A rental firm hires out driverless transport by the week to warehouses and small factories. Its customers want goods brought to a picker with no change to the building beyond code labels stuck on the floor. The firm needs a low driverless vehicle that drives under a wheeled rack, lifts it clear, carries it and sets it down, together with that rack.

The rack has three tiers. Goods lie on trays that a picker draws out by hand and that come right out when empty. Two trays go with each rack, and the third tier must take the same tray. The vehicle must be able to turn beneath a rack without turning it, so that any side can face the picker.

The people who use it change every week. Trays get slammed and ends get bumped, and a machine with a flat battery must still be movable by hand. It travels between sites by van. Floors are dry indoor concrete with joints and short ramps.

The maker builds industrial trucks. It has its own assembly hall and machine shop, and the usual suppliers of castings, fabrications, plastics, rubber, timber goods, electronics and drives.

| Target or limit | Value |
|---|---|
| Yearly volume | 300 sets |
| Load lifted, rack included | 600 kg |
| Load on any one tier | 170 kg |
| Travel speed, loaded | at least 1.2 m/s |
| Ramp, loaded | 5% |
| Floor waves / steps crossed at 0.5 m/s | 10 mm / 5 mm |
| Circle needed to turn on the spot, without rack | up to 1.15 m |
| Vehicle height, lowered | up to 310 mm |
| Rack, plan / height when carried | up to 1.35 × 1.15 m / 1.5 m |
| Rack wheels above the floor when carried | at least 30 mm |
| One charge | 8 h, a third of it driving |
| Mass, vehicle and empty rack | up to 350 kg |
| Safety | ISO 3691-4 |

## Design

I start with the heaviest case. The 600 kg include the rack, and I expect the vehicle to weigh about 187 kg, so 787 kg or 7,720 N stand on the floor. Pulling away up a 5% ramp at 0.5 m/s² takes 386 N for the slope, 394 N for the acceleration and about 154 N for rolling (2%), 934 N in all. Two 750 W servo motors on 20:1 planetary reducers give 43 N m each at the wheel. On a 180 mm wheel that is 2 × 43 / 0.09 = 956 N, before any use of their peak. At 150 rpm the wheel runs at 1.41 m/s.

**Grip that grows with the load**

Two driven wheels in the middle let the vehicle turn on the spot. The question is what presses them down. On a rigid chassis with four castors, a 10 mm hollow under a drive wheel leaves it hanging. Springs don't solve it. To pass 934 N at a friction of 0.4 they must press with 2,330 N, but the empty vehicle weighs only 1,830 N and would be lifted off its castors.

So each drive wheel shares a rocker with a front castor. The pivot lies 160 mm ahead of the axle and the castor 145 mm further on. A central load puts 305/465 of its weight on the pivots and 145/305 of that on the drive wheels, which makes 31%. The drives' own weight on the rockers, and the battery and trays, which lie forward, bring it to an estimated 35%. On the ramp that asks a friction of about 0.4, still to be tested on real floors. The rocker swings 2.9° each way between rubber stops, enough for a 12 mm hump or dip under the wheel.

The rockers are 30 mm aluminium plate, milled and bored. They turn in dry bushes on hardened 25 mm pins, each held by the chassis web and a welded block.

The pivots are also the forward tipping line. The motor brakes give 2 × 2 N m × 20 / 0.09 = 889 N. With 170 kg on the top tier alone, 457 kg are moving and stop at 1.95 m/s². I estimate that the rear castors lift at 2.4 m/s². Rolling and the reducers' losses bring the stop to about 2.36, so the brakes' highest torque must be capped before release.

**Sixty millimetres of lift in a flat body**

The table has to pass under the rack with 20 mm to spare and then carry it 40 mm up, so the stroke is 60 mm. The load with table and frame is about 6.3 kN. A scissor is the obvious lift, but with 400 mm arms that start only 40 mm up it needs 6.3 × 400/40 = 63 kN along the floor.

I take two bell cranks instead, joined by a tie rod. Their arms are both 65 mm long, so the pull stays near the load itself. A crank of 32 mm throw pulls the rear one: 6.3 kN × 32 mm = 202 N m, about 237 with friction. A 750 W motor through a 164:1 cycloidal reducer of 75% efficiency gives 2.39 × 164 × 0.75 = 294 N m. At both ends of the stroke the rod's lever on the crank is only about 11 mm, so there the load pulls on the brake with a third of the torque.

Four drop links push up a 10 mm steel frame, which runs on four 25 mm posts. The links level it. The bushings are short in the liner, so they guide without fighting the links.

On the frame sits a slewing bearing with 102 outer teeth of module 3, driven by a 17-tooth pinion. A 400 W motor with a 20:1 reducer gives 130 N m at the table. A 600 kg rack has an inertia near 120 kg m², so it gains about 1 rad/s² less friction. The rack camera stays on the frame and looks through the table's centre, so no slip ring is needed.

**A tray that can't run off**

Telescopic slides would hold a tray well, but a picker would have to unhook it from both to take it out. Each tier therefore has two rows of ten steel wheels. The front wheel of each row is a solid track roller for 150 kg, because a drawn tray leans on it. The tray is 15 mm birch plywood.

A gravity pawl holds the tray at home, and a finger frees it whatever the load. I don't trust the pawl to end the travel. After 300 mm a steel dog under the tray meets a rubber buffer, 245 mm before the tray would balance on its front rollers. A full tray at 0.3 m/s brings 8 J, which squeeze the 160 N/mm buffer 10 mm with 1.6 kN. An empty tray comes out when the dog is folded by hand.

Above its legs the rack is welded from 40 × 40 × 1.5 tube. Half a tier, 834 N spread over a 1,120 mm beam, bends it with 117 N m, or about 42 MPa.

**Making 300 a year**

The chassis, lift frame and rack are laser-cut S235 plate and sawn tube, welded and powder-coated. Welding pulls, so pivot bores, shaft seats and post sockets are reamed afterwards. The end skirts go on only after that, so that the reamer can get in from the side.

The white shells are vacuum-formed ABS and need drafted walls. The black end panels are laser-cut sheet, bent hot. The lenses (1,200 a year), the yellow tray blocks (4,800) and the tyres (600, moulded on to their hubs) are injection-moulded. Motors, reducers, slewing bearing, castors, rollers, battery, scanners, drivers and controllers are bought; the power, control and light boards are our own.

**Power, leads and stopping**

A 48 V, 27 Ah pack feeds four servo drivers through a fuse, a contactor and a power board. A 24 V converter is fed ahead of the contactor, so computer and encoders stay awake in a stop. Leads cross over the wheel arches in ducts. They flex only at the rockers and between lift frame and chassis, where the turntable's bundle hangs between two clips.

A safety controller reads all four encoders and switches the fields of a scanner at each end. On the level the brakes stop the loaded vehicle from 1.41 m/s in 1.41² / (2 × 1.13) = 0.88 m, which leaves 0.42 m of a 1.3 m field, or 0.3 s, for the reaction. Down a 5% ramp the slope takes 386 of their 889 N. The 0.64 m/s² that remain need 1.55 m, or 1.97 m with the reaction, so from 1.1 m/s upward the field is 2 m long. Below that the ramp takes 1.1² / (2 × 0.64) + 0.3 × 1.1 = 1.28 m of the 1.3. Both fields must still grow by the scanner's error, once the reaction is measured. The bumpers give 14 mm. From 0.13 m/s the brakes take 7.5 of them on the level, which leaves 50 ms for the reaction, but 13 down the ramp: for that the bumper must be deeper or the creep slower. A recovery key releases the wheel brakes for pushing, and a rescue socket feeds them when the battery is flat.

**Putting it together**

Bell cranks go between the webs first, then the drives and wheels from the sides and the front castors from below. The lift drive is lowered on to its pad, and the frame with its slewing bearing over the posts. Electrics, battery, end panels, shells and table follow. End panels, bumper channels and shells are screwed on, so they can be renewed after a bump. Four threads in the table take eye bolts for hoisting.

**Check against the brief**

- Lifted load: the drive meets 600 kg, 294 N m against 237.
- Tier load: met on each tier, 42 MPa in the beam against a yield of 235, and up to 900 N on a front roller that takes 1,470. With all three full, a rack near 100 kg and a third tray of about 8, the total is 618 kg, 18 over, so a label on the rack's top front bar limits goods to 490 kg.
- Speed: met, 1.41 m/s on the level. Down a 5% ramp the route limits it to 1.2 m/s, which needs 1.2² / (2 × 0.64) + 0.3 × 1.2 = 1.49 m of the 2 m field. So long a field will stop the vehicle more often in tight aisles.
- Ramp: met in torque, 934 N against 956 rated and 2,867 at peak; grip to be tested.
- Waves: to be tested. The drive wheels follow 12 mm, but the rear castors are fixed to the chassis. Over a hollow one of them can hang, and the drive wheel diagonally opposite then loses about half its load. If it slips, the rear castors need a rocker too.
- Steps: to be tested. Lifting the front castors 5 mm takes 2 × 1,510 N × 5 mm = 15 J of the 98 J carried at 0.5 m/s. Starting with both already against the step takes about 1,740 N, more than the tyres grip, so the vehicle must back off for a run-up.
- Turning circle: met, 1,013 mm over the bumpers; beneath a rack the legs leave 1,237.
- Lowered height: met, 275 mm.
- Rack: met, 1,210 × 1,010 mm with its castors swung out, 1,324 mm high when carried.
- Rack wheels: met, 40 mm, about 38 with the guides' tilt.
- Charge: to be tested. The pack's 1,296 Wh allow 162 W on average. Rolling fully loaded for a third of the time takes 154 N × 1.41 m/s / 0.7 / 3 = 103 W, which leaves a tight 59 W for everything else. Computer, scanners, cameras, screen and safety controller take 37 of that, before drivers, brakes and lifts, so a power budget must come first and may ask for a larger pack.
- Mass: I budgeted 250 kg, but the pieces add up to an estimated 287. Inside the limit, to be weighed.
- Flat battery: to be tested. Pushing the loaded vehicle takes 154 N on the level plus the reducers' drag, and the 24 V source for the rescue socket isn't in the model yet.
- Slammed trays: to be tested. A home buffer stops a full tray from 0.36 m/s; for harder blows the stops, dogs and welds must be worked out.
- Van: lashing is still to be worked out.
- Building: a floor camera reads the labels; the charging dock isn't drawn yet and must stand unfixed.
- ISO 3691-4: missed while nothing watches the flanks and a tray can open on a carried rack; the rest is to be assessed.

Two weak spots can't stay. Nothing watches the flanks, so a carried rack turns over the floor at no more than 0.3 m/s at its corners. A corner can still pin someone against a wall, so each flank needs detection that stops the turn. Room for it must still be found inside the skin, as the rack's legs can pass within 10 mm.

One full tray drawn on a carried rack brings the centre of mass within about 20 mm of the tipping line, and only a rule keeps a second tray shut. The trays must stay locked shut whenever the rack is off its own castors, and the vehicle must refuse to lift a rack with a tray open. Still to be worked out are a lock that the rising table sets on all three tiers, though only the pawls' noses lie over it and the lower trays bar the way to the upper two, and a way for the vehicle to sense an open tray.

Three smaller points stay open. The vehicle passes the rack's legs with 25 mm a side, but only 10 where a castor has swung inward, so its steering must be shown to hold that. Goods near a tray's sides must stay under 185 mm, because the dogs of the tray above hang there. Changing the battery means taking the table and the front shell off. Whether the firm can live with these last two I have yet to ask.

The model that follows has no flank detection, no tray lock and no such refusal, and I won't release it without them.

design.py (build123d, millimetres) builds the pieces and their assembly, and ends with product, the parts list, where each made piece names the folder of its shop programs. Its other words: bodies: what moves as one, the first standing still; joins: how the copies of a body hold; joints: a tree, each at 0 in the pose drawn; stops: copies that meet at the end of a range; loops: pins that close a linkage; couples: gears, screws, belts and cables; rolls: how it runs on the floor; cables: drawn only; order: each copy with the way it comes from, and how far; show: about six seconds of the product at work; along: threaded on before the wire is fixed; carries: the load of its use; yearly: how many are made in a year; spec: the ratings, loads, sizes and flows of such a product; drives: what moves each axis; tools: tool points with their payload. Part 1 of 5:

FILE: design.py
"""Latent lifting AGV, 600 kg class, carrying a three-tier roller rack. X forward, Y left; the table is raised."""

import functools
import math

from build123d import *


# ---------------------------------------------------------------- body outline and skin
BODY_L, BODY_W = 940, 690
END_R, CORNER_R, END_FLAT = 550, 80, 16  # each end: one wide arc, two short flats, two corners
END_CENTRE = BODY_L / 2 - END_R
END_ANGLE = math.degrees(math.asin((BODY_W / 2 - CORNER_R) / math.hypot(END_R - CORNER_R, END_FLAT)) - math.atan2(END_FLAT, END_R - CORNER_R))
CORNER_X = END_CENTRE + (END_R - CORNER_R) * math.cos(math.radians(END_ANGLE)) - END_FLAT * math.sin(math.radians(END_ANGLE))
SKIRT_T, SKIRT_TOP, SKIRT_START, SKIRT_FOOT = 3, 68, 114, 106
SHELL_T, SHELL_RIM, LEDGE_Z, DECK_Z, SEAM = 3, 68.5, 172, 255, 1
SHELL_DRAFT, HUMP_DRAFT, LEDGE_EDGE, DECK_EDGE = 1.5, 9, 7, 15
HUMP_X, HUMP_Y, HUMP_R, HUMP_CORNER, HUMP_FOOT = 386, 331, 1200, 70, 4
ARCH_Z, ARCH_R, BROW_R, BROW_EDGE = 85, 115, 128, 6
LINER_T, LINER_W, LINER_LEAN, LINER_FOOT, LINER_SCREW = 3, 53, 10, 135, 126
BACK_T, BACK_FOOT, BACK_SLOT, BACK_RISE = 2, 40, 96, 12
TAB_X, TAB_PITCH, TAB_Z, TAB_MARGIN, TAB_T = 180, 30, 65, 10, 5
COVER_HOLE = 5  # for M4 in the plastic covers: takes up their forming and their growth with heat
FASCIA_T, FASCIA_Z0, FASCIA_Z1, FASCIA_WRAP = 3, SHELL_RIM, 157, 22
STAY_Y, STAY_W, STAY_TOP, STAY_SCREWS = 145, 12, 154, (80, 140)  # square bar; the one beside a stop button takes the blow
LIGHT_Y, LIGHT_Z, LIGHT_L, LIGHT_H, LIGHT_R = 220, 107, 100, 18, 4
LENS_WALL, LENS_FLANGE, LENS_BOSS_PITCH, LENS_DEPTH = 2, (128, 26), 114, 17
# the safety edge stands ahead of the stop buttons and gives 14 mm, which stops the loaded robot from 0.13 m/s; above that speed the scanners guard it
BUMPER_START, BUMPER_Z, BUMPER_H, CHANNEL_DEPTH, CHANNEL_T, BUMPER_DEPTH = 280, 43.5, 25, 6, 2, 20
BUMPER_LEAD_Y, BUMPER_LEAD_HOLE = 85, 6
STOP_Y, STOP_Z, PANEL_HOLE = 282, 136, 22.3
SCREEN_Y, SCREEN_Z, SCREEN_WINDOW, SCREEN_SCREWS = 95, 112, (60, 44), 58  # rear panel
SPEAKER_Y, SPEAKER_Z, SPEAKER_SCREWS = -108, 108, 54
CONTROLS, CONTROL_Z = {"power": -62, "reset": 180, "recovery key": 230, "battery key": -230, "rescue socket": -180}, 138
CHARGER_Z, CHARGER_NOSE, CHARGER_SCREWS = 90, (60, 28), [(-402, 18), (-402, -18)]
SCANNER_X, SCANNER_Z, SCANNER_HEAD, SCANNER_PITCH = 420, 120, 56, 44

# ---------------------------------------------------------------- chassis
FLOOR_Z, FLOOR_T = 22, 8
BED = FLOOR_Z + FLOOR_T
WEB_Y, WEB_T, WEB_TOP, WEB_STEP, WEB_DIP, WEB_ARCH = 150, 8, 195, 140, 120, (62, 166)
WEB_TAIL = (86, 50)  # heights at root and tip; the tail holds the lift pad's heel down
CASTOR_X, CASTOR_Y, CASTOR_H, CASTOR_WELL, CASTOR_PITCH = 305, 236, 110, 140, (60, 80)
CASTOR_D, CASTOR_TRAIL, CASTOR_PLATE, CASTOR_PLATE_T = 75, 22, (80, 100), 8.5
SHELF_T, SHELF_W, SHELF_Y, BRIDGE_T = 8, 86, 320, 5  # the rear shelves carry castors; the front ones only bridge theirs
SHELF_TOP, BRIDGE_TOP = CASTOR_H + SHELF_T, WEB_STEP
WINDOW, WINDOW_HOLE, TIE_HOLE = (-108, 84), 64, 8  # the wheel motor's leads pass the web here
WEB_TIES = [(WINDOW[0], WINDOW[1] + WINDOW_HOLE / 2 + 12), (-6, WEB_TOP - 10)]
EDGING_L, EDGING_T, EDGING_GRIP = 40, 2, 5  # on the left web, under the two flexing leads that are tied there
EDGING_LEAD_Z = WEB_TOP + EDGING_T + 3
BATTERY_X, BATTERY, FOAM_T, RIB_T, RIB_H = 288, (124, 292, 196), 4, 6, 130  # the battery sits in foam, below and on all four sides
STRAP_T, STRAP_W, STRAP_SCREW = 2, 40, 168
BAY_X, BAY_W, BAY_T, BAY_Y, BAY_REACH, BAY_LIP = 288, 98, 5, 180, 312, 218
BAY_SCREWS, DRIVER_Z, DRIVER_PITCH, UNIT_Y, UNIT_PITCH, NOSE_UNITS = (228, 290), 196, 78, 258, 64, (395, 110)
DECK_SCREW_X, DECK_SCREW_Y = 320, 205  # the turned table uncovers them, so the shells come off with the table in place
BOARD, BOARD_T, BOARD_Y, BOARD_PITCH, BOARD_LIFT = (100, 70), 1.6, 268, (90, 60), 8
BOX_X, BOX_Y, BOX_PITCH = -184, 254, 60  # feet of the computer and the converter
HAT_T, EYE_Z, EYE_PITCH, EYE_WINDOW, EYE_PLUG = 3, 122, 30, 76, 12  # the floor camera sees 105 square
DUCT_L, DUCT_W, DUCT_H, DUCT_T, DUCT_Y = 260, 56, 28, 1.5, 288
HARNESS_X, HARNESS_T, HARNESS_Z, HARNESS_EAR, HARNESS_PITCH = -221, 1.5, (197, 248), 16, 70
DRAG_AT = (125, 0)
# the turntable's leads flex between two clips, one on the lift frame and one on the chassis, which stand level at mid-stroke
CLIP_X, CLIP_YS, CLIP_Z, CLIP_BORE, CLIP_BAND, CLIP_W, CLIP_TAB, CLIP_BAR_T = 190, (-90, -244), 168, 17, 2, 15, 18, 4

# ---------------------------------------------------------------- wheel drives
WHEEL_D, WHEEL_W, WHEEL_Y, TYRE_T = 180, 45, 292, 8
AXLE_Z, HUB_D = WHEEL_D / 2, WHEEL_D - 2 * TYRE_T
HUB_SEAT, HUB_WEB, HUB_PILOT, HUB_PCD = 13, 12, 63, 50  # pilot and bolt circle of an ISO 9409-1 flange, with six M6
COVER_D, COVER_T, COVER_Z, COVER_PCD = 116, 3, 33, 102
RIM_GROOVES, RIM_GROOVE = (12, 29), (4, 2)  # width and depth; with the knurl between them they key the tread to the rim
# The pivots are the chassis' forward tipping line. They lie ahead of its centre of mass with a full tray drawn (x = 140), and the worst loading,
# 170 kg on the top tier alone, lifts the rear castors at 2.4 m/s2 where the brakes' 890 N give 1.95.
ROCKER_Y, ROCKER_T, ROCKER_BOSS, ROCKER_EYE, ROCKER_TAIL, ROCKER_NOSE, NOSE_H = 261, 30, 62, 24, 122, 254, 30
PIVOT_X, PIVOT_Z, PIVOT_D, PIVOT_BUSH = 160, 65, 25, (25, 28, 11.5, 35, 1.5)  # bore, outside, length, flange, flange thickness
PIVOT_GROOVE, PIVOT_CLIP_T, THRUST_D, THRUST_T = 19, 1.75, 35, 2  # DIN 6799 19 and DIN 988
SEAT_T, SEAT_SCREWS, SEAT_TAIL, SEAT_FLARE = 12, (170, 205, 240), 155, 222
GEAR_PILOT, GEAR_PCD, WHEEL_RATIO = 90, 105, 20
BLOCK_T, BLOCK_L, BLOCK_R, BEAM_T, BEAM_H, SIDE_PLAY = 12, 132, 22, 8, 38, 0.5  # the block's ribs stand in line with the cross beam and a cross rib
STOP_X, SLEEVE_D, SLEEVE_BORE, SLEEVE_L, BUFFER_D, CAP_T = -100, 14, 10, 88, 26, 5
TAIL_T, TAIL_HOLE, TAIL_TRAVEL = 20, 18, 14  # the bogie follows a hump or dip of 12 mm under its wheel
MOTOR_750, MOTOR_400 = (80, 160, 19), (60, 122, 14)  # flange, length with brake and encoder, shaft

# ---------------------------------------------------------------- lift
STROKE, LEVER_R, LEVER_T, LEVER_BOSS, LEVER_EYE = 60, 65, 8, 26, 18
SWING = math.degrees(math.asin(STROKE / 2 / LEVER_R))
BELL_X, BELL_Z, ARM_Y, TIE_Y = (95, -195), 102, 80, 124.5
TUBE_D, TUBE_BORE, TUBE_L, TUBE_FLAT, FLAT_ANGLE = 40, 28, 294, 18, 45  # one flat clocks all levers; the tie levers are the same piece turned over
STUB_D, STUB_L, STUB_FLANGE, STUB_FLANGE_T, STUB_PCD = 25, 28, 60, 5, 44
STUB_BUSH = (STUB_D, 30, 20, 35, 2.5)  # bore, outside, length, flange, flange thickness
PIN_D, PIN_PLAY, BUSH_D, LINK_T, LINK_EYE, FORK_GAP = 16, 0.04, 18, 12, 17, 13
CLIP_GROOVE, CLIP_T, END_PLAY = 12, 1.3, 0.5  # DIN 6799 12; the play takes up a welded fork's width
BLEND = 0.45  # under the head of a hardened pin, against quench cracks
FORK_W, LUG_T = FORK_GAP + 2 * LEVER_T, 6  # the thinner lugs leave 2.5 mm a side for the links to enter
HEEL_L, HEEL_R, HEEL_ANGLE, DOWEL_D = 27, 5, 144, 6  # until the frame is pinned, each drop link leans its heel on a dowel and stands upright
# less than 3 mm past either end of the stroke the crank goes over dead centre; horns on the webs catch the frame below that
CRANK_X, CRANK_Z, THROW, CRANK_D, CRANK_T, CRANK_SPIGOT, CRANK_PCD, ROD_L = -300, 150, 32, 100, 15, 30, 72, 105
BALL_BORE, BALL_D, BALL_W, CRANK_COLLAR = 20, 35, 16, 1.5  # spherical plain bearing GE20
BIG_EYE = BALL_D - 0.05
CYCLO_D, CYCLO_PILOT, CYCLO_PCD, CYCLO_FACE, LIFT_RATIO = 159, 136, 148, 17, 164
CRANK_Y = -TIE_Y + BALL_W / 2 + CRANK_COLLAR + CRANK_T  # the reducer's output face
MOUNT_Y, MOUNT_T, MOUNT_R, MOUNT_W = CRANK_Y + CYCLO_FACE, 12, 81, 150
# The rod pulls outboard of the mount and 140 above the pad, so the foot is screwed down on both sides of that line, twice at its heel.
# The mount's weld sees 65 MPa at the rated 7.4 kN, and 120 at the 18 kN that the driver allows.
PAD_T, FOOT_T, FOOT_W, FOOT_SPAN, MOUNT_HEEL = 12, 12, 152, (-148, -6), 110
FOOT_HEEL, FOOT_NOTCH = [(-FOOT_W / 2, -56), (-90, -70), (-MOUNT_HEEL - 10, -70)], (54, -107)  # the notch passes the tie levers
FOOT_SCREWS = [(-58, -22), (58, -22), (-65, -112), (-90, -112), (-8, -139), (42, -139)]
PAD_WINDOW, PAD_WINDOW_AT, PAD_BEVEL = (76, 50), (4, -50), 4  # the bevel takes the weld to the web, which is dressed flush under the foot
POST_X, POST_Y, POST_D, POST_TOP = 70, 197, 25, 254
SOCKET_D, SOCKET_H = 40, 40  # welded to the floor plate, then reamed in one jig, so that the four posts stand parallel
SPIGOT_D, SPIGOT_PLAY, SET_SCREW_Z = 22, 0.04, 25
GUIDE_D, GUIDE_L, GUIDE_FLANGE, GUIDE_FLANGE_T, GUIDE_PCD = 40, 112, 62, 8, 51  # flanged guide bushing, mounting sizes of LMF25L
# The links alone level the frame: the short liners let it tilt 1.1 mm between its lugs. Two diagonal bushings are piloted; the other two float until they are on their posts.
LINER_L, GUIDE_PLAY, GUIDE_FLOAT = 40, 0.15, 1
FRAME_Z, FRAME_T, FRAME, FRAME_R, FRAME_HOLE = 221 + STROKE, 10, (430, 468), 60, 150
SEAT_Z, RING_SEAT, GUIDE_SEAT, FRAME_CLAMPS = 9, 240, 64, (330, 220)  # the seats of ring and bushings are faced after welding
HORN_Z, HORN_X = FRAME_Z - STROKE - 2.5, (96, 118)
LUG_DROP, LUG_W, LUG_REACH = 18, 48, 61
GUARD_T, GUARD_H, GUARD_RISE, GUARD_GAP, GUARD_SCREWS = 1.5, 68, 34, 4, (40, 130)
SWITCH_T, SWITCH_SCREWS, SWITCH_Z = 4, 84, 126

# ---------------------------------------------------------------- turntable
MODULE, RING_TEETH, PINION_TEETH, BACKLASH, TURN_RATIO = 3, 102, 17, 0.15, 20
PINION_X, PINION_H, PINION_RISE = MODULE * (RING_TEETH + PINION_TEETH) / 2, 21, 12
KEY_W, KEY_TOP = 5, 9.3  # DIN 6885 for a 14 mm shaft
RING_BORE, RACE_D, RING_H, RING_STEP, INNER_PCD, OUTER_PCD = 180, 236, 30, 4, 206, 268
TURN_PILOT, TURN_PCD, ZERO_AT, ZERO_HOLE, TRAY_PITCH = 50, 70, (-185, 0), 24, 172
TABLE_Z = FRAME_Z + SEAT_Z + RING_H
TABLE_R, TABLE_CORNER, TABLE_T, TABLE_HOLE, GRIP_T, GRIP_INSET, GRIP_HOLE = 450, 60, 10, 120, 5, 3, 300
WINDOW_D, WINDOW_T = 150, 3
HOIST_PCD, HOIST_HOLE = 460, 24  # four M10 threads take eye bolts to hoist the robot

# ---------------------------------------------------------------- rack
RACK_L, RACK_W, TUBE, TUBE_WALL, TUBE_R = 1200, 980, 40, 1.5, 3
RACK_Z = TABLE_Z + TABLE_T + GRIP_T
CROSSBAR_X, STRINGER_Y, UPRIGHT_Y = 195, 170, 365
UPRIGHT_X, BASE_TOP = (RACK_L - TUBE) / 2, RACK_Z + TUBE
LEG, LEG_WALL, LEG_R, LEG_H, LEG_CAP_T, LEG_FOOT_T = (120, 100), 3, 6, 149, 3, 8
RACK_CASTOR_H, RACK_CASTOR_D, RACK_CASTOR_TRAIL, RACK_CASTOR_PITCH = 135, 100, 15, (84, 72)
RACK_CASTOR_TURN = -10
RACK_CASTOR_Z = RACK_Z - LEG_CAP_T - LEG_H - LEG_FOOT_T
RACK_LIFT = RACK_CASTOR_Z - RACK_CASTOR_H  # how far the rack's castors hang above the floor
GUSSET_T, GUSSET_H, GUSSET_TOP, GUSSET_TOE = 3, 160, 28, 25
TIER_Z, TIER_PITCH = 460, 280
TIERS = [TIER_Z + k * TIER_PITCH for k in range(3)]
TOP_Z = TIER_Z + 3 * TIER_PITCH  # top frame
ROLLER_D, ROLLER_X = 48, [-430 + 125 * k for k in range(8)] + [507]
STUD_D, SPACER_D = 14, 12  # both pass the tube's inner wall and bear on its outer one
RAIL_T, RAIL_Y, RAIL_H, RAIL_L, RAIL_FOOT, RAIL_SLANT = 2, 328, 48, 1190, 368, (12, 30)
HOLD_X, HOLD_W, HOLD_T, HOLD_DOWN, HOLD_UP, HOLD_REACH, HOLD_PITCH = 257, 104, 3, 30, 80, 92, 58
FLARE_W, FLARE_L, FLARE_ANGLE = 40, 17, 25
TRAY_X, TRAY, TRAY_T, TRAY_CORNER, TRAY_NOTCH = 35, (1040, 2 * RAIL_Y - 3), 15, 12, (32, 130)  # birch plywood: 170 kg sag it 2 mm, in time 4
CHOCK, CHOCK_WALL, CHOCK_PITCH = (90, 48, 18), 2.5, 54
CHOCKS = [(sx * 492, sy * 165, 90 * sx) for sx in (1, -1) for sy in (1, -1)] + [(sx * 260, sy * 291, 90 + 90 * sy) for sx in (1, -1) for sy in (1, -1)]
# A pawl under each tier catches a pocket in the tray at home.
LATCH_X, LATCH_Y, LATCH_RISE, LATCH_SWING, LATCH_PIN_R = 372, 268, 6, 10, 26
PAWL_T, PAWL_BOSS, PAWL_L, PAWL_TIP, PAWL_DROOP, PAWL_REACH, PAWL_BITE, PAWL_RAMP = 8, 14, 222, 7, 8, 58, 7, 25
SLOT_PLAY, PAWL_FLOAT = 1, 1  # a side: of the dowel in the pawl's cut slot, and of the pawl along its shoulder screw
LATCH_T, LATCH_W, LATCH_LAP, SHOULDER_D, POCKET, TRAY_PLAY = 6, 50, 30, 10, (40, 22, 8), 2
# The out-stop owes nothing to the pawl: a steel dog under the tray meets a fixed rubber buffer, 245 mm short of the tray's balance.
# A full tray at 0.3 m/s brings 8 J, which squeeze the buffer 10 mm with 1.6 kN. Keepers over its edges let it tilt half a degree.
TRAY_DRAW, KEEPER_W, KEEPER_GAP, KEEPER_RAMP = 300, 10, 3, 30
OUT_STOP_X, OUT_STOP_Y, OUT_STOP_DROP, TRAY_BUFFER, BUFFER_STUD = 230, 236, 35, (30, 30), 20
BUFFER_ARM, BUFFER_ARM_T, BUFFER_ARM_L, BUFFER_ARM_LAP, BUFFER_ARM_TAPER = (50, 30), 4, 160, 35, 30  # angle bar
DOG_T, DOG_BOSS, DOG_HEEL, DOG_REACH, DOG_TIP, DOG_SWING, DOG_PIN_D, DOG_BORE = 10, 11, 22, 26, 14, 60, 8, 8.5
DOG_FORK, DOG_SLOT, DOG_BACK, DOG_ROOF, DOG_PITCH = (100, 25, 35), 12, 12, 13, 80  # the slot's roof lies DOG_ROOF above the pin
# Pushed home, a tray meets a like buffer on its right stop, so dead that it does not bounce on to its pawl; the left stop limits that buffer's squeeze.
HOME_BUFFER_Y, HOME_SQUEEZE, END_STOP_DROP, END_STOP_RISE = 307, 12, 17, 55
END_STOP_T, CODE_PLATE, CODE_T = 8, (410, 200), 2  # code plate
LOAD_LABEL, LOAD_LABEL_T = (120, 30), 0.5  # three full tiers would be 18 kg over the lift's 600

EDGE_BREAK = 0.3  # chamfer on the cut edges of floor plate, table and tray guides, which a hand meets
CLEAR = {3: 3.4, 4: 4.5, 5: 5.5, 6: 6.6, 8: 9, 10: 11}
PITCH = {3: 0.5, 4: 0.7, 5: 0.8, 6: 1, 8: 1.25, 10: 1.5}
HEX_KEY = {3: 2.5, 4: 3, 5: 4, 6: 5, 8: 6, 10: 8}
SIDES, ENDS = (1, -1), (0, 180)
UP, DOWN, AHEAD, BEHIND, LEFT, RIGHT = (0, 0, 1), (0, 0, -1), (1, 0, 0), (-1, 0, 0), (0, 1, 0), (0, -1, 0)
BASE = (Align.CENTER, Align.CENTER, Align.MIN)


# ================================================================ layout helpers
def tan(angle):
    return math.tan(math.radians(angle))


def polar(r, angle, centre=(0, 0)):
    return (centre[0] + r * math.cos(math.radians(angle)), centre[1] + r * math.sin(math.radians(angle)))


def bearing_of(a, b):
    return math.degrees(math.atan2(b[1] - a[1], b[0] - a[0]))


def bolt_circle(d, count, start=0, centre=(0, 0)):
    return [polar(d / 2, start + 360 * k / count, centre) for k in range(count)]


def corners(length, width, centre=(0, 0)):
    return [(centre[0] + sx * length / 2, centre[1] + sy * width / 2) for sx in SIDES for sy in SIDES]


def at(x, y, z, up=UP, along=None):
    """A place whose own Z points along `up`."""
    return Location(Plane((x, y, z), x_dir=along or (LEFT if abs(up[0]) > 0.9 else AHEAD), z_dir=up))


def on_edge(point, y, thickness, angle=0):
    """For a plate that stands in the XZ plane, its middle at y."""
    c, s = polar(1, angle)
    return at(point[0], y + thickness / 2, point[1], RIGHT, (c, 0, s))


def on_end(y, z, inset=0):
    """On the wide arc of the front end; its own Z points outward."""
    angle = math.degrees(math.asin(y / END_R))
    return at(*polar(END_R - inset, angle, (END_CENTRE, 0)), z, (*polar(1, angle), 0), (*polar(1, angle + 90), 0))


def on_flat(side, z, inset=0):
    """On the short flat between the front end's arc and a corner."""
    x, y = polar(END_FLAT / 2, END_ANGLE + 90, polar(END_R - inset, END_ANGLE, (END_CENTRE, 0)))
    return at(x, side * y, z, (*polar(1, side * END_ANGLE), 0), (*polar(1, side * END_ANGLE + 90), 0))


def trace(path, left=0):
    """The edges of a path (start, heading, moves), shifted to its left. A move is a length, or (angle, radius)."""
    here, heading, moves = path
    edges = []
    for move in moves:
        start = polar(left, heading + 90, here)
        if isinstance(move, tuple):
            angle, radius = move
            side = math.copysign(90, angle)
            centre = polar(radius, heading + side, here)
            middle = polar(left, heading + angle / 2 + 90, polar(radius, heading + angle / 2 - side, centre))
            heading += angle
            here = polar(radius, heading - side, centre)
            edges.append(Edge.make_three_point_arc(start, middle, polar(left, heading + 90, here)))
        else:
            here = polar(move, heading, here)
            edges.append(Edge.make_line(start, polar(left, heading + 90, here)))
    return edges


def facing_up(wire):
    face = Face(wire)
    return face if face.normal_at().Z > 0 else -face


def strip(path, thickness):
    """The section of bent sheet that lies on the left of a path."""
    a, b = trace(path), trace(path, thickness)
    return facing_up(Wire(a + b + [Edge.make_line(a[0] @ 0, b[0] @ 0), Edge.make_line(a[-1] @ 1, b[-1] @ 1)]))


def enclosed(path, inset=0):
    edges = trace(path, inset)
    return facing_up(Wire(edges + [Edge.make_line(edges[-1] @ 1, edges[0] @ 0)]))


def end_path(x):
    """Round the front end, from x on the right side to x on the left."""
    corner = (90 - END_ANGLE, CORNER_R)
    return (x, -BODY_W / 2), 0, [CORNER_X - x, corner, END_FLAT, (2 * END_ANGLE, END_R), END_FLAT, corner, CORNER_X - x]


def hat_path(width, bottom, top, foot, t):
    """A top-hat section, `width` inside, whose feet end at +-foot."""
    r = 1.25 * t
    run, leg = foot - width / 2 - t - r, top - bottom - 2 * (r + t)
    return (-foot, bottom), 0, [run, (90, r + t), leg, (-90, r), width - 2 * r, (-90, r), leg, (90, r + t), run]


def dogbone(length, r0, r1):
    """Two round ends, joined by their tangents."""
    lean = math.degrees(math.acos((r0 - r1) / length))
    with BuildSketch() as sketch:
        with BuildLine():
            a = ThreePointArc(polar(r0, lean), (-r0, 0), polar(r0, -lean))
            b = ThreePointArc(polar(r1, -lean, (length, 0)), (length + r1, 0), polar(r1, lean, (length, 0)))
            Line(a @ 1, b @ 0)
            Line(b @ 1, a @ 0)
        make_face()
    return sketch.sketch


def outline(points, radius=0):
    with BuildSketch() as sketch:
        add(facing_up(Wire.make_polygon(points)))
        if radius:
            fillet(sketch.vertices(), radius)
    return sketch.sketch


def gear_outline(teeth, backlash):
    """Involute teeth of 20 degrees; one is centred on +X."""
    pitch = MODULE * teeth / 2
    base, root, tip = pitch * math.cos(math.radians(20)), pitch - 1.25 * MODULE, pitch + MODULE

    def half(r):
        roll = math.acos(min(base / r, 1))
        return math.degrees((math.pi * MODULE - 2 * backlash) / (4 * pitch) + tan(20) - math.radians(20) - math.tan(roll) + roll)

    low = max(base, root)
    radii = [low, (low + tip) / 2, tip]
    edges = []
    for k in range(teeth):
        a, b = 360 * k / teeth, 360 * (k + 1) / teeth
        edges += [Edge.make_three_point_arc(*[polar(r, a + side * half(r)) for r in radii]) for side in SIDES]
        edges.append(Edge.make_three_point_arc(polar(tip, a - half(tip)), polar(tip, a), polar(tip, a + half(tip))))
        edges.append(Edge.make_three_point_arc(polar(low, a + half(low)), polar(root, (a + b) / 2), polar(low, b - half(low))) if low == root else
                     Edge.make_spline([Vector(polar(r, c)) for r,
                                       c in [(low, a + half(low)), (root + 1, a + half(low) + 0.3), (root + 0.2, a + half(low) + 2), (root, (a + b) / 2),
                                                                        (root + 0.2, b - half(low) - 2), (root + 1, b - half(low) - 0.3), (low, b - half(low))]]))
    return facing_up(Wire(edges))


# ================================================================ features, used inside a BuildPart
def turn(profile):
    """Revolves (radius, z) points about Z."""
    revolve(Plane.XZ * outline(profile), Axis.Z)


def disc(d, z0, z1, points=((0, 0),), mode=Mode.ADD):
    with Locations(*[(x, y, z0) for x, y in points]):
        Cylinder(d / 2, z1 - z0, align=BASE, mode=mode)


def slab(length, width, z0, z1, centre=(0, 0), r=0, mode=Mode.ADD):
    with BuildSketch(Plane.XY.offset(z0)) as sketch:
        with Locations(centre):
            RectangleRounded(length, width, r) if r else Rectangle(length, width)
    extrude(sketch.sketch, z1 - z0, mode=mode)


def holes(points, d):
    with Locations(*points):
        Hole(d / 2)


def holes_at(places, d, depth):
    """Short holes along each place's own Z, to `depth` on both sides of it."""
    with Locations(*places):
        Cylinder(d / 2, 2 * depth, mode=Mode.SUBTRACT)


def countersinks(points, size, z, up=UP):
    """For ISO 10642 screws."""
    with Locations(*[at(x, y, z, up) for x, y in points]):
        CounterSinkHole(CLEAR[size] / 2, 1.12 * size, counter_sink_angle=90)


def seats(points, d, thickness):
    """Fitted through holes with a lead-in at both faces."""
    for z, up in ((thickness, UP), (0, DOWN)):
        with Locations(*[at(x, y, z, up) for x, y in points]):
            CounterSinkHole(d / 2, d / 2 + 0.5, counter_sink_angle=90)


def blind_taps(places, size, depth):
    with Locations(*places):
        Cylinder(size / 2, depth, align=(Align.CENTER, Align.CENTER, Align.MAX), mode=Mode.SUBTRACT)
        Cylinder((size - PITCH[size]) / 2, depth + 3 * PITCH[size], align=(Align.CENTER, Align.CENTER, Align.MAX), mode=Mode.SUBTRACT)


def hexagon(across, z0, z1, mode=Mode.ADD):
    with BuildSketch(Plane.XY.offset(z0)) as sketch:
        RegularPolygon(across / 2, 6, major_radius=False)
    extrude(sketch.sketch, z1 - z0, mode=mode)


def bent(path, thickness, width):
    """Sheet that follows a path in the XZ plane, centred in Y."""
    extrude(Plane.XZ * strip(path, thickness), width / 2, both=True)


def box_section(plane, width, height, wall, r):
    with BuildSketch(plane) as sketch:
        RectangleRounded(width, height, r)
        RectangleRounded(width - 2 * wall, height - 2 * wall, r - wall, mode=Mode.SUBTRACT)
    return sketch.sketch


# ================================================================ worked-out places
POSTS = corners(2 * POST_X, 2 * POST_Y)
CASTORS = corners(2 * CASTOR_X, 2 * CASTOR_Y)
PIVOT = (PIVOT_X, PIVOT_Z)
BLOCK_FACE = ROCKER_Y - ROCKER_T / 2 - PIVOT_BUSH[4] - SIDE_PLAY
WHEEL_WELL = [(-104, 360), (-104, 286), (-70, 286), (-70, 228), (70, 228), (70, BLOCK_FACE), (104, BLOCK_FACE), (104, 360)]  # for wheel, reducer and rocker
THRUST_Y = ROCKER_Y + ROCKER_T / 2 + PIVOT_BUSH[4]
LINER_Y = BODY_W / 2 - SKIRT_T - LINER_W / 2
SCANNER_FEET, EYE_FEET = corners(36, 108), [(56, 0), (-56, 0)]
FLOOR_TAPS = {
    "stop": (8, [(STOP_X, s * ROCKER_Y) for s in SIDES]),
    "unit": (4, [(NOSE_UNITS[0], s * NOSE_UNITS[1] + k * UNIT_PITCH / 2) for s in SIDES for k in SIDES]),
    "liner": (4, [p for s in SIDES for p in corners(2 * LINER_SCREW, LINER_W / 2, (0, s * LINER_Y))]),
    "scanner": (4, [(s * SCANNER_X + x, y) for s in SIDES for x, y in SCANNER_FEET]),
    "eye": (4, EYE_FEET),
    "box": (4, [(BOX_X + k * BOX_PITCH / 2, s * BOX_Y) for s in SIDES for k in SIDES]),
    "charger": (4, CHARGER_SCREWS),
    "drag": (5, [DRAG_AT]),
}
PIVOTS = [(x, BELL_Z) for x in BELL_X]
ARM_TIPS = [polar(LEVER_R, SWING, p) for p in PIVOTS]
TIE_TIPS = [polar(LEVER_R, 90 + SWING, p) for p in PIVOTS]
LUG_PINS = [(x + LUG_REACH, FRAME_Z - LUG_DROP) for x in BELL_X]
SWITCHES = [polar(LEVER_R, 90 + k * SWING, PIVOTS[1]) for k in SIDES]
SWITCH_TAPS = [(BELL_X[1] + k * SWITCH_SCREWS / 2, SWITCH_Z) for k in SIDES]
STUB_TAPS = [p for pivot in PIVOTS for p in bolt_circle(STUB_PCD, 4, 0, pivot)]
CRANK_SCREWS = bolt_circle(CRANK_PCD, 8)[1:]
RING_DOWELS = bolt_circle(INNER_PCD, 2, 0)
RING_SCREWS, TABLE_SCREWS = bolt_circle(INNER_PCD, 8, 22.5), bolt_circle(OUTER_PCD, 8, 22.5)
GUIDE_TAPS = [p for post in POSTS for p in bolt_circle(GUIDE_PCD, 4, 45, post)]
TURN_SCREWS = bolt_circle(TURN_PCD, 4, 45, (PINION_X, 0))
TRAY_TAPS = [(0, s * TRAY_PITCH / 2) for s in SIDES]
TAB_HOLES = corners(TAB_PITCH, TAB_PITCH)
HOIST_TAPS = bolt_circle(HOIST_PCD, 4, 45)


def crank_angle(pin):
    """Where the crank points when its rod reaches this pin; it swings over the top."""
    span = math.dist((CRANK_X, CRANK_Z), pin)
    return bearing_of((CRANK_X, CRANK_Z), pin) + math.degrees(math.acos((THROW**2 + span**2 - ROD_L**2) / (2 * THROW * span)))


CRANK_UP, CRANK_DOWN = (crank_angle(pin) for pin in SWITCHES)
CRANK_PIN = polar(THROW, CRANK_UP, (CRANK_X, CRANK_Z))


def guard_holes(z, out=0):
    """Screws of the front guard, on the frame's rim."""
    x, y = FRAME[0] / 2 + out, FRAME[1] / 2 + out
    return [at(x, s * GUARD_SCREWS[1], z, AHEAD) for s in SIDES] + [at(GUARD_SCREWS[0], s * y, z, (0, s, 0)) for s in SIDES]


def bumper_holes(inset=0):
    return [at((BUMPER_START + CORNER_X) / 2, s * (BODY_W / 2 - inset), BUMPER_Z, (0, s, 0)) for s in SIDES] + [on_end(y, BUMPER_Z, inset)
            for y in (-270, -115, 0, 115, 270)]


def tab_holes(row, inset=0):
    """The two screws on each side that go through the skirt (row -1) or the shell (row 1)."""
    return [at(TAB_X + k * TAB_PITCH / 2, s * (BODY_W / 2 - inset), TAB_Z + row * TAB_PITCH / 2, (0, s, 0)) for s in SIDES for k in SIDES]


def stay_places(z, inset=0):
    return [on_end(s * STAY_Y, z, inset) for s in SIDES] + [on_flat(s, z, inset) for s in SIDES]


def panel_screws(y, z, pitch):
    return [on_end(y, z + k * pitch / 2) for k in SIDES]


# ================================================================ chassis
def make_floor_plate():
    with BuildPart() as part:
        with BuildSketch() as plan:
            with PolarLocations(0, 2):
                add(enclosed(end_path(0), SKIRT_T))
            for s in SIDES:
                add(outline([(x, s * y) for x, y in WHEEL_WELL], 6), mode=Mode.SUBTRACT)
        extrude(amount=FLOOR_T)
        holes(CASTORS, CASTOR_WELL)
        slab(EYE_WINDOW, EYE_WINDOW, 0, FLOOR_T, r=10, mode=Mode.SUBTRACT)
        chamfer(part.edges().filter_by(Plane.XY), EDGE_BREAK)
        holes(POSTS, SPIGOT_D + 2)  # the reamer runs out here
        holes([(CRANK_X + x, y) for x, y in FOOT_SCREWS], CLEAR[10])  # and the lift foot's screws here
        for size, points in FLOOR_TAPS.values():
            holes(points, size)
    return part.part


def make_web():
    end, shelf = CASTOR_X + SHELF_W / 2, CASTOR_X - SHELF_W / 2
    inner, horn = [WEB_ARCH, (WEB_ARCH[0], BED)], [(HORN_X[1], HORN_Z), (HORN_X[0], HORN_Z), (HORN_X[0] - 12, WEB_TOP)]
    front = inner + [(end, BED), (end, BRIDGE_TOP), (shelf - 12, BRIDGE_TOP), (shelf - 32, WEB_DIP), (150, WEB_DIP)] + horn
    tail = -CRANK_X - FOOT_HEEL[-1][0]
    rear = inner + [(tail, BED), (tail, WEB_TAIL[1]), (end, WEB_TAIL[0]), (end, SHELF_TOP), (shelf, SHELF_TOP), (shelf - 16, WEB_STEP), (145, WEB_STEP)] + horn
    with BuildPart() as part:
        with BuildSketch() as side:
            add(outline(front + [(-x, z) for x, z in reversed(rear)]))
            fillet([v for v in side.vertices() if v.Y > SHELF_TOP + 1 and v.X < end - 1], 6)
        extrude(amount=WEB_T)
        holes([WINDOW], WINDOW_HOLE)
        holes(WEB_TIES, TIE_HOLE)
        seats(PIVOTS, STUB_D, WEB_T)
        seats([PIVOT], PIVOT_D, WEB_T)
        holes(STUB_TAPS, 5)
        holes(SWITCH_TAPS, 4)
    return part.part


def shelf_path(top, t):
    bend = 2.5 * t
    return (SHELF_Y, BED), 90, [top - BED - bend, (90, bend), SHELF_Y - bend - WEB_Y - WEB_T]


BRACKET_TAPS = [(y, s * (CASTOR_X - BAY_X)) for y in BAY_SCREWS for s in SIDES]
SHELF_TAPS = {4: BRACKET_TAPS, 8: corners(CASTOR_PITCH[1], CASTOR_PITCH[0], (CASTOR_Y, 0))}
BRIDGE_TAPS = {4: BRACKET_TAPS, 5: [(STRAP_SCREW, 0)]}


def shelf(top, t, taps):
    with BuildPart() as part:
        bent(shelf_path(top, t), t, SHELF_W)
        for size, points in taps.items():
            holes(points, size)
    return part.part


def make_castor_shelf():
    """Its castor is screwed on from below, through the well in the floor."""
    return shelf(SHELF_TOP, SHELF_T, SHELF_TAPS)


def make_castor_bridge():
    return shelf(BRIDGE_TOP, BRIDGE_T, BRIDGE_TAPS)


def upright_bar(length):
    with BuildPart() as part:
        slab(length, BEAM_H, 0, BEAM_T, (0, BEAM_H / 2))
    return part.part


PIVOT_RIB_L = BLOCK_FACE - BLOCK_T - WEB_Y - WEB_T


def make_cross_beam():
    """Ties the two bogie pivots together, under the front bell crank."""
    return upright_bar(2 * WEB_Y)


def make_pivot_rib():
    return upright_bar(PIVOT_RIB_L)


CLIP_BAR_W = CLIP_W + 1
HANGER_L = FRAME_Z - CLIP_Z - STROKE / 2
CLIP_TAPS = {"post": (0, CLIP_Z - CLIP_TAB), "hanger": (0, CLIP_TAB)}


def make_lead_post():
    """Cranked over the bogie, and broad at its welded foot."""
    w, knee, crank, foot = CLIP_BAR_W / 2, CLIP_Z - CLIP_TAB - 7, 26, 50
    with BuildPart() as part:
        extrude(outline([(-w, CLIP_Z), (-w, knee), (crank - w, knee), (crank - w, BED), (crank - w + foot, BED), (crank + w + 4, knee), (w, CLIP_Z)]), CLIP_BAR_T)
        holes([CLIP_TAPS["post"]], 5)
    return part.part


def make_lead_hanger():
    with BuildPart() as part:
        slab(CLIP_BAR_W, HANGER_L, 0, CLIP_BAR_T, (0, HANGER_L / 2))
        holes([CLIP_TAPS["hanger"]], 5)
    return part.part


def foot_outline(outer, radius=0):
    """The plan of the lift foot and of the pad under it; `outer` is the edge toward the right web."""
    x, inner = FOOT_W / 2, FOOT_SPAN[1]
    return outline([(FOOT_HEEL[-1][0], outer), (FOOT_NOTCH[0], outer), FOOT_NOTCH, (x, FOOT_NOTCH[1]), (x, inner), (-x, inner), *FOOT_HEEL], radius)


def make_lift_pad():
    with BuildPart() as part:
        extrude(foot_outline(-WEB_Y), PAD_T)
        chamfer(part.edges().group_by(Axis.Z)[-1].sort_by(Axis.Y)[0], PAD_BEVEL)
        slab(*PAD_WINDOW, 0, PAD_T, PAD_WINDOW_AT, 15, Mode.SUBTRACT)
        holes(FOOT_SCREWS, 10)
    return part.part


def make_cross_rib():
    """Two of them box the battery in; the leads that cross the front are tied to its top rail."""
    with BuildPart() as part:
        with BuildSketch():
            Rectangle(2 * WEB_Y, RIB_H)
            with GridLocations(140, 0, 2, 1):
                RectangleRounded(120, RIB_H - 40, 15, mode=Mode.SUBTRACT)
        extrude(amount=RIB_T)
    return part.part


def fascia_path(wrap=FASCIA_WRAP):
    corner = (wrap, CORNER_R)
    start = polar(CORNER_R, -END_ANGLE - wrap, (CORNER_X, CORNER_R - BODY_W / 2))
    return start, 90 - END_ANGLE - wrap, [corner, END_FLAT, (2 * END_ANGLE, END_R), END_FLAT, corner]


def fascia_room(gap):
    """The plan of the opening for a fascia, with a gap at each end."""
    return strip(shifted(fascia_path(FASCIA_WRAP + math.degrees(gap / CORNER_R)), -6), 20)


def shifted(path, left):
    start, heading, moves = path
    return polar(left, heading + 90, start), heading, [(m[0], m[1] - left * math.copysign(1, m[0])) if isinstance(m, tuple) else m for m in moves]


def make_skirt():
    with BuildPart() as part:
        extrude(Pos(Z=FLOOR_Z) * strip(end_path(SKIRT_FOOT), SKIRT_T), SKIRT_TOP - FLOOR_Z)
        extrude(Plane.XZ * outline([(0, FLOOR_Z), (SKIRT_FOOT, FLOOR_Z), (SKIRT_START, SKIRT_TOP), (0, SKIRT_TOP)]), BODY_W, both=True, mode=Mode.SUBTRACT)
        holes_at(bumper_holes(), 3, 5)
        holes_at([on_end(BUMPER_LEAD_Y, BUMPER_Z)], BUMPER_LEAD_HOLE, 5)
        holes_at(tab_holes(-1), CLEAR[4], 5)
    return part.part


def make_fascia_stay():
    with BuildPart() as part:
        slab(STAY_W, STAY_TOP - BED, 0, STAY_W, (0, (STAY_TOP + BED) / 2))
        holes([(0, z) for z in STAY_SCREWS], 4)
    return part.part


def make_shell_tab():
    with BuildPart() as part:
        slab(TAB_PITCH + 2 * TAB_MARGIN, TAB_PITCH + 2 * TAB_MARGIN, 0, TAB_T, r=4)
        holes(TAB_HOLES, 4)
    return part.part


def liner_path():
    inner, knee, turn_by = ARCH_R - LINER_T, 2 * LINER_T + 1, 90 + LINER_LEAN
    x, z = polar(inner, 180 + LINER_LEAN, (0, ARCH_Z))
    dx, dz = polar(knee, LINER_LEAN, (0, knee))
    leg = (z - BED - dz) / math.cos(math.radians(LINER_LEAN))
    foot = LINER_FOOT + x + leg * math.sin(math.radians(LINER_LEAN)) - dx
    return (-LINER_FOOT, BED), 0, [foot, (turn_by, knee), leg, (-2 * turn_by, inner), leg, (turn_by, knee), foot]


LINER_TAPS = [(0, -20), (0, -7)]  # for the cable duct


def make_arch_liner():
    with BuildPart() as part:
        bent(liner_path(), LINER_T, LINER_W)
        holes(corners(2 * LINER_SCREW, LINER_W / 2), CLEAR[4])
        holes(LINER_TAPS, 3)
    return part.part


def make_arch_back():
    """Shuts the wheel arch off from the inside; the reducer rises and falls in its slot."""
    x, z = polar(ARCH_R, -LINER_LEAN, (0, ARCH_Z))
    toe = x - (z - BACK_FOOT) * tan(LINER_LEAN)
    with BuildPart() as part:
        with BuildSketch():
            with BuildLine():
                ThreePointArc((x, z), (0, ARCH_Z + ARCH_R), (-x, z))
                Polyline((-x, z), (-toe, BACK_FOOT), (toe, BACK_FOOT), (x, z))
            make_face()
            SlotCenterToCenter(2 * (AXLE_Z + BACK_RISE), BACK_SLOT, rotation=90, mode=Mode.SUBTRACT)
        extrude(amount=BACK_T)
    return part.part


DUCT_PATH = (-DUCT_W / 2, DUCT_H), -90, [DUCT_H - 2 * DUCT_T, (90, 2 * DUCT_T), DUCT_W - 4 * DUCT_T, (90, 2 * DUCT_T), DUCT_H - 2 * DUCT_T]
DUCT_HOLES = [(LINER_Y + y - DUCT_Y, 0) for _, y in LINER_TAPS]
DUCT_SLOTS = corners(24, 200) + corners(24, 100)


def make_cable_duct():
    with BuildPart() as part:
        bent(DUCT_PATH, DUCT_T, DUCT_L)
        holes(DUCT_HOLES, CLEAR[3])
        for centre in DUCT_SLOTS:  # for cable ties
            slab(4, 8, 0, DUCT_T, centre, 1, Mode.SUBTRACT)
    return part.part


HARNESS_BEND = 2 * HARNESS_T
HARNESS_RUN = HARNESS_X + BAY_X + HARNESS_PITCH / 2 + HARNESS_EAR / 2 - HARNESS_BEND
HARNESS_TURN = (90, HARNESS_BEND)
HARNESS_PATH = (HARNESS_X - HARNESS_BEND - HARNESS_RUN, -BAY_Y), 0, [HARNESS_RUN, HARNESS_TURN, 2 * (BAY_Y - HARNESS_BEND), HARNESS_TURN, HARNESS_RUN]
HARNESS_HALF, HARNESS_SCREW_Z = BAY_Y - 2 * HARNESS_BEND, HARNESS_Z[0] + HARNESS_EAR / 2
HARNESS_SCREWS = [at(k * HARNESS_PITCH / 2 - BAY_X, s * (BAY_Y - HARNESS_T), HARNESS_SCREW_Z, (0, -s, 0)) for s in SIDES for k in SIDES]
HARNESS_TIES = [at(HARNESS_X, y, z, AHEAD) for y in range(-150, 151, 75) for z in (HARNESS_Z[0] + 12, HARNESS_Z[1] - 8)]


def make_harness_tray():
    """The leads that cross the rear are tied to it, clear of the rising guard; four screws free it from the lift drive."""
    with BuildPart() as part:
        extrude(Pos(Z=HARNESS_Z[0]) * strip(HARNESS_PATH, HARNESS_T), HARNESS_Z[1] - HARNESS_Z[0])
        for s in SIDES:
            slab(4 * HARNESS_RUN, 20, HARNESS_Z[0] + HARNESS_EAR, HARNESS_Z[1], (HARNESS_X, s * (HARNESS_HALF + 10)), mode=Mode.SUBTRACT)
        holes_at(HARNESS_SCREWS, CLEAR[4], 4)
        holes_at(HARNESS_TIES, 6, 4)
    return part.part


def channel_section():
    """X outward from the skirt, Y up; the lips keep the rubber in."""
    h, t, d = BUMPER_H / 2, CHANNEL_T, CHANNEL_DEPTH
    half = [(0, h), (d, h), (d, h - t - 0.8), (d - t, h - t - 0.8), (d - t, h - t), (t, h - t)]
    return [(x, -y) for x, y in reversed(half)] + half


def along_bumper(section):
    start = Plane((BUMPER_START, -BODY_W / 2, BUMPER_Z), x_dir=RIGHT, z_dir=BEHIND)
    sweep(start * section, Pos(Z=BUMPER_Z) * Wire(trace(end_path(BUMPER_START))))


def make_bumper_channel():
    with BuildPart() as part:
        along_bumper(outline(channel_section()))
        holes_at(bumper_holes(), CLEAR[3], 4)
        holes_at([on_end(BUMPER_LEAD_Y, BUMPER_Z)], BUMPER_LEAD_HOLE, 4)
    return part.part


def make_bumper():
    h, t, d = BUMPER_H / 2 - CHANNEL_T, CHANNEL_T, CHANNEL_DEPTH
    half = [(t + 2.5, 4), (t, 4), (t, h), (d - t, h), (d - t, h - 0.8), (d, h - 0.8), (d, h + 1), (BUMPER_DEPTH - 8, h + 1)]
    with BuildSketch() as section:
        with BuildLine():
            Polyline([(x, -y) for x, y in reversed(half)] + half)
            ThreePointArc(half[-1], (BUMPER_DEPTH, 0), (half[-1][0], -half[-1][1]))
        make_face()
    with BuildPart() as part:
        along_bumper(section.sketch)
    return part.part


BAY_BEND = 2.25 * BAY_T
BAY_TOP = DECK_Z - SHELL_T
BOARD_TAPS = corners(BOARD_PITCH[1], BOARD_PITCH[0], (BOARD_Y, 0))

DRIVER_TAPS = [at(BAY_Y + BAY_T, 0, DRIVER_Z + k * DRIVER_PITCH / 2, AHEAD) for k in SIDES]
DECK_TAPS = [at(DECK_SCREW_Y, k * (DECK_SCREW_X - BAY_X), BAY_TOP) for k in SIDES]
REAR_BAY_TAPS = DRIVER_TAPS + DECK_TAPS + [at(BAY_Y + BAY_T, k * HARNESS_PITCH / 2, HARNESS_SCREW_Z, AHEAD) for k in SIDES]
FRONT_BAY_TAPS = DRIVER_TAPS + DECK_TAPS + [at(UNIT_Y, k * UNIT_PITCH / 2, BRIDGE_TOP + BAY_T) for k in SIDES]


def bay_path(foot):
    return (BAY_LIP, BAY_TOP), 180, [BAY_LIP - BAY_Y - BAY_BEND, (90, BAY_BEND), BAY_TOP - foot - 2 * BAY_BEND, (90, BAY_BEND), BAY_REACH - BAY_Y - BAY_BEND]


def bay_bracket(foot, taps):
    """Carries a servo driver, which it cools, and a board or switchgear; its lip holds the deck up."""
    with BuildPart() as part:
        bent(bay_path(foot), BAY_T, BAY_W)
        countersinks([(y, 0) for y in BAY_SCREWS], 4, foot + BAY_T)
        holes(BOARD_TAPS, 3)
        holes_at(taps, 4, BAY_T + 1)
    return part.part


def make_equipment_bracket():
    return bay_bracket(SHELF_TOP, REAR_BAY_TAPS)


def make_front_bracket():
    return bay_bracket(BRIDGE_TOP, FRONT_BAY_TAPS)


STRAP_PATH = hat_path(BATTERY[1] + 6, BRIDGE_TOP, BED + FOAM_T + BATTERY[2] + STRAP_T, STRAP_SCREW + 9, STRAP_T)
SCANNER_PATH = hat_path(70, BED, SCANNER_Z, 62, HAT_T)
EYE_PATH = hat_path(EYE_WINDOW, BED, EYE_Z + HAT_T, 64, HAT_T)
SCANNER_W, EYE_W = 60, 50


def make_battery_strap():
    with BuildPart() as part:
        bent(STRAP_PATH, STRAP_T, STRAP_W)
        holes([(s * STRAP_SCREW, 0) for s in SIDES], CLEAR[5])
    return part.part


def make_scanner_bracket():
    with BuildPart() as part:
        bent(SCANNER_PATH, HAT_T, SCANNER_W)
        holes([(y, x) for x, y in SCANNER_FEET], CLEAR[4])
        holes(corners(SCANNER_PITCH, SCANNER_PITCH), CLEAR[3])
    return part.part


def make_camera_bracket():
    with BuildPart() as part:
        bent(EYE_PATH, HAT_T, EYE_W)
        holes(EYE_FEET + [(0, s * EYE_PITCH / 2) for s in SIDES], CLEAR[4])
        holes([(0, 0)], EYE_PLUG + 2)
    return part.part


# ================================================================ skin
def shell_inset(z):
    """How far the shell's drafted wall lies inside the outline; its inside meets the tabs' upper edge."""
    return (z - TAB_Z - TAB_PITCH / 2 - TAB_MARGIN) * tan(SHELL_DRAFT)


@functools.cache
def shell_form(wall, bottom=40, back=-40):
    """The solid inside the shell's outer face (wall 0) or inner face."""
    angle = math.degrees(math.asin((HUMP_Y - HUMP_CORNER) / (HUMP_R - HUMP_CORNER)))
    run = polar(HUMP_R - HUMP_CORNER, angle, (HUMP_X - HUMP_R - back, 0))[0]
    hump_path = (back, -HUMP_Y), 0, [run, (90 - angle, HUMP_CORNER), (2 * angle, HUMP_R), (90 - angle, HUMP_CORNER), run]

    def side(z):
        return Pos(Z=z) * enclosed(end_path(back), wall + shell_inset(z))

    def hump(z):
        return Pos(Z=z) * enclosed(hump_path, wall + (z - LEDGE_Z) * tan(HUMP_DRAFT))

    def rim(builder):
        return [e for e in builder.edges().group_by(Axis.Z)[-1] if e.center().X > back + 1]

    with BuildPart() as brow:
        loft([side(bottom), side(DECK_Z)], ruled=True)
        with Locations(at(0, 0, ARCH_Z, LEFT)):
            Cylinder(BROW_R - wall, 2 * BODY_W, mode=Mode.INTERSECT)
        fillet(brow.edges().filter_by(GeomType.ELLIPSE), BROW_EDGE - wall)
    with BuildPart() as blend:
        add(brow.part)
        loft([hump(LEDGE_Z - 2 * LEDGE_EDGE), hump(DECK_Z - 2 * DECK_EDGE)], ruled=True)
        slab(4 * BROW_R, 2 * BODY_W, LEDGE_Z - SHELL_T - 1, DECK_Z, mode=Mode.INTERSECT)
        fillet([e for e in blend.edges().filter_by(GeomType.ELLIPSE) if abs(e.center().Y) < HUMP_Y], HUMP_FOOT + wall)
    with BuildPart() as part:
        loft([side(bottom), side(LEDGE_Z - wall)], ruled=True)
        fillet(rim(part), LEDGE_EDGE - wall)
        loft([hump(LEDGE_Z - wall), hump(DECK_Z - wall)], ruled=True)
        fillet(rim(part), DECK_EDGE - wall)
        foot = hump(LEDGE_Z - wall).outer_wire()
        fillet([e for e in part.edges() if e.center().X > back + 1 and foot.distance_to(e @ 0.5) < 0.01], HUMP_FOOT + wall)
        add(brow.part)
        add(blend.part)
    return part.part


DECK_MARGIN = GUARD_T + GUARD_GAP
DECK_OPENING = (FRAME[0] + 2 * DECK_MARGIN, FRAME[1] + 2 * DECK_MARGIN, FRAME_R + DECK_MARGIN)
DECK_SCREWS = [(DECK_SCREW_X, s * DECK_SCREW_Y) for s in SIDES]
ARCH_CUT, FASCIA_GAP, SCANNER_HOLE = ARCH_R + 0.5, 1, SCANNER_HEAD + 4


def make_shell():
    outside, inside = shell_form(0), shell_form(SHELL_T)
    with BuildPart() as part:
        add(outside)
        add(inside, mode=Mode.SUBTRACT)
        slab(BODY_L, 2 * BODY_W, SHELL_RIM, DECK_Z + 1, (BODY_L / 2 + SEAM / 2, 0), mode=Mode.INTERSECT)
        slab(*DECK_OPENING[:2], DECK_Z - 10, DECK_Z + 1, r=DECK_OPENING[2], mode=Mode.SUBTRACT)
        extrude(fascia_room(FASCIA_GAP), FASCIA_Z1 + FASCIA_GAP, mode=Mode.SUBTRACT)
        with BuildSketch(Plane.XZ):
            with Locations((0, ARCH_Z / 2)):
                SlotCenterToCenter(ARCH_Z, 2 * ARCH_CUT, rotation=90)
        extrude(amount=BODY_W, both=True, mode=Mode.SUBTRACT)
        holes([(SCANNER_X, 0)], SCANNER_HOLE)
        holes(DECK_SCREWS, COVER_HOLE)
        holes_at(tab_holes(1), COVER_HOLE, 6)
    return part.part


LIGHT_WINDOWS = [(s * LIGHT_Y, LIGHT_Z, LIGHT_L, LIGHT_H, LIGHT_R) for s in SIDES]
FASCIA_HOLES = [(place, COVER_HOLE) for z in STAY_SCREWS for place in stay_places(z)] + [(on_end(STOP_Y, STOP_Z), PANEL_HOLE)]
REAR_WINDOWS = LIGHT_WINDOWS + [(SCREEN_Y, SCREEN_Z, *SCREEN_WINDOW, 3), (0, CHARGER_Z, CHARGER_NOSE[0] + 2, CHARGER_NOSE[1] + 2, 4)]
REAR_HOLES = FASCIA_HOLES + [(on_end(y, CONTROL_Z), PANEL_HOLE) for y in CONTROLS.values()]
REAR_HOLES += [(place, CLEAR[3]) for place in panel_screws(SCREEN_Y, SCREEN_Z, SCREEN_SCREWS)] + [(place, CLEAR[4])
        for place in panel_screws(SPEAKER_Y, SPEAKER_Z, SPEAKER_SCREWS)]
REAR_HOLES += [(on_end(y, z), 4) for d, count in ((0, 1), (16, 6), (32, 10)) for y, z in bolt_circle(d, count, 0, (SPEAKER_Y, SPEAKER_Z))]


def fascia(windows, round_holes):
    with BuildPart() as part:
        extrude(Pos(Z=FASCIA_Z0) * strip(fascia_path(), FASCIA_T), FASCIA_Z1 - FASCIA_Z0)
        for y, z, length, height, r in windows:
            with BuildSketch(Plane(on_end(y, z))):
                RectangleRounded(length, height, r)
            extrude(amount=10, both=True, mode=Mode.SUBTRACT)
        for d in {d for _, d in round_holes}:
            holes_at([place for place, size in round_holes if size == d], d, 6)
    return part.part


def make_front_fascia():
    return fascia(LIGHT_WINDOWS, FASCIA_HOLES)


def make_rear_fascia():
    return fascia(REAR_WINDOWS, REAR_HOLES)
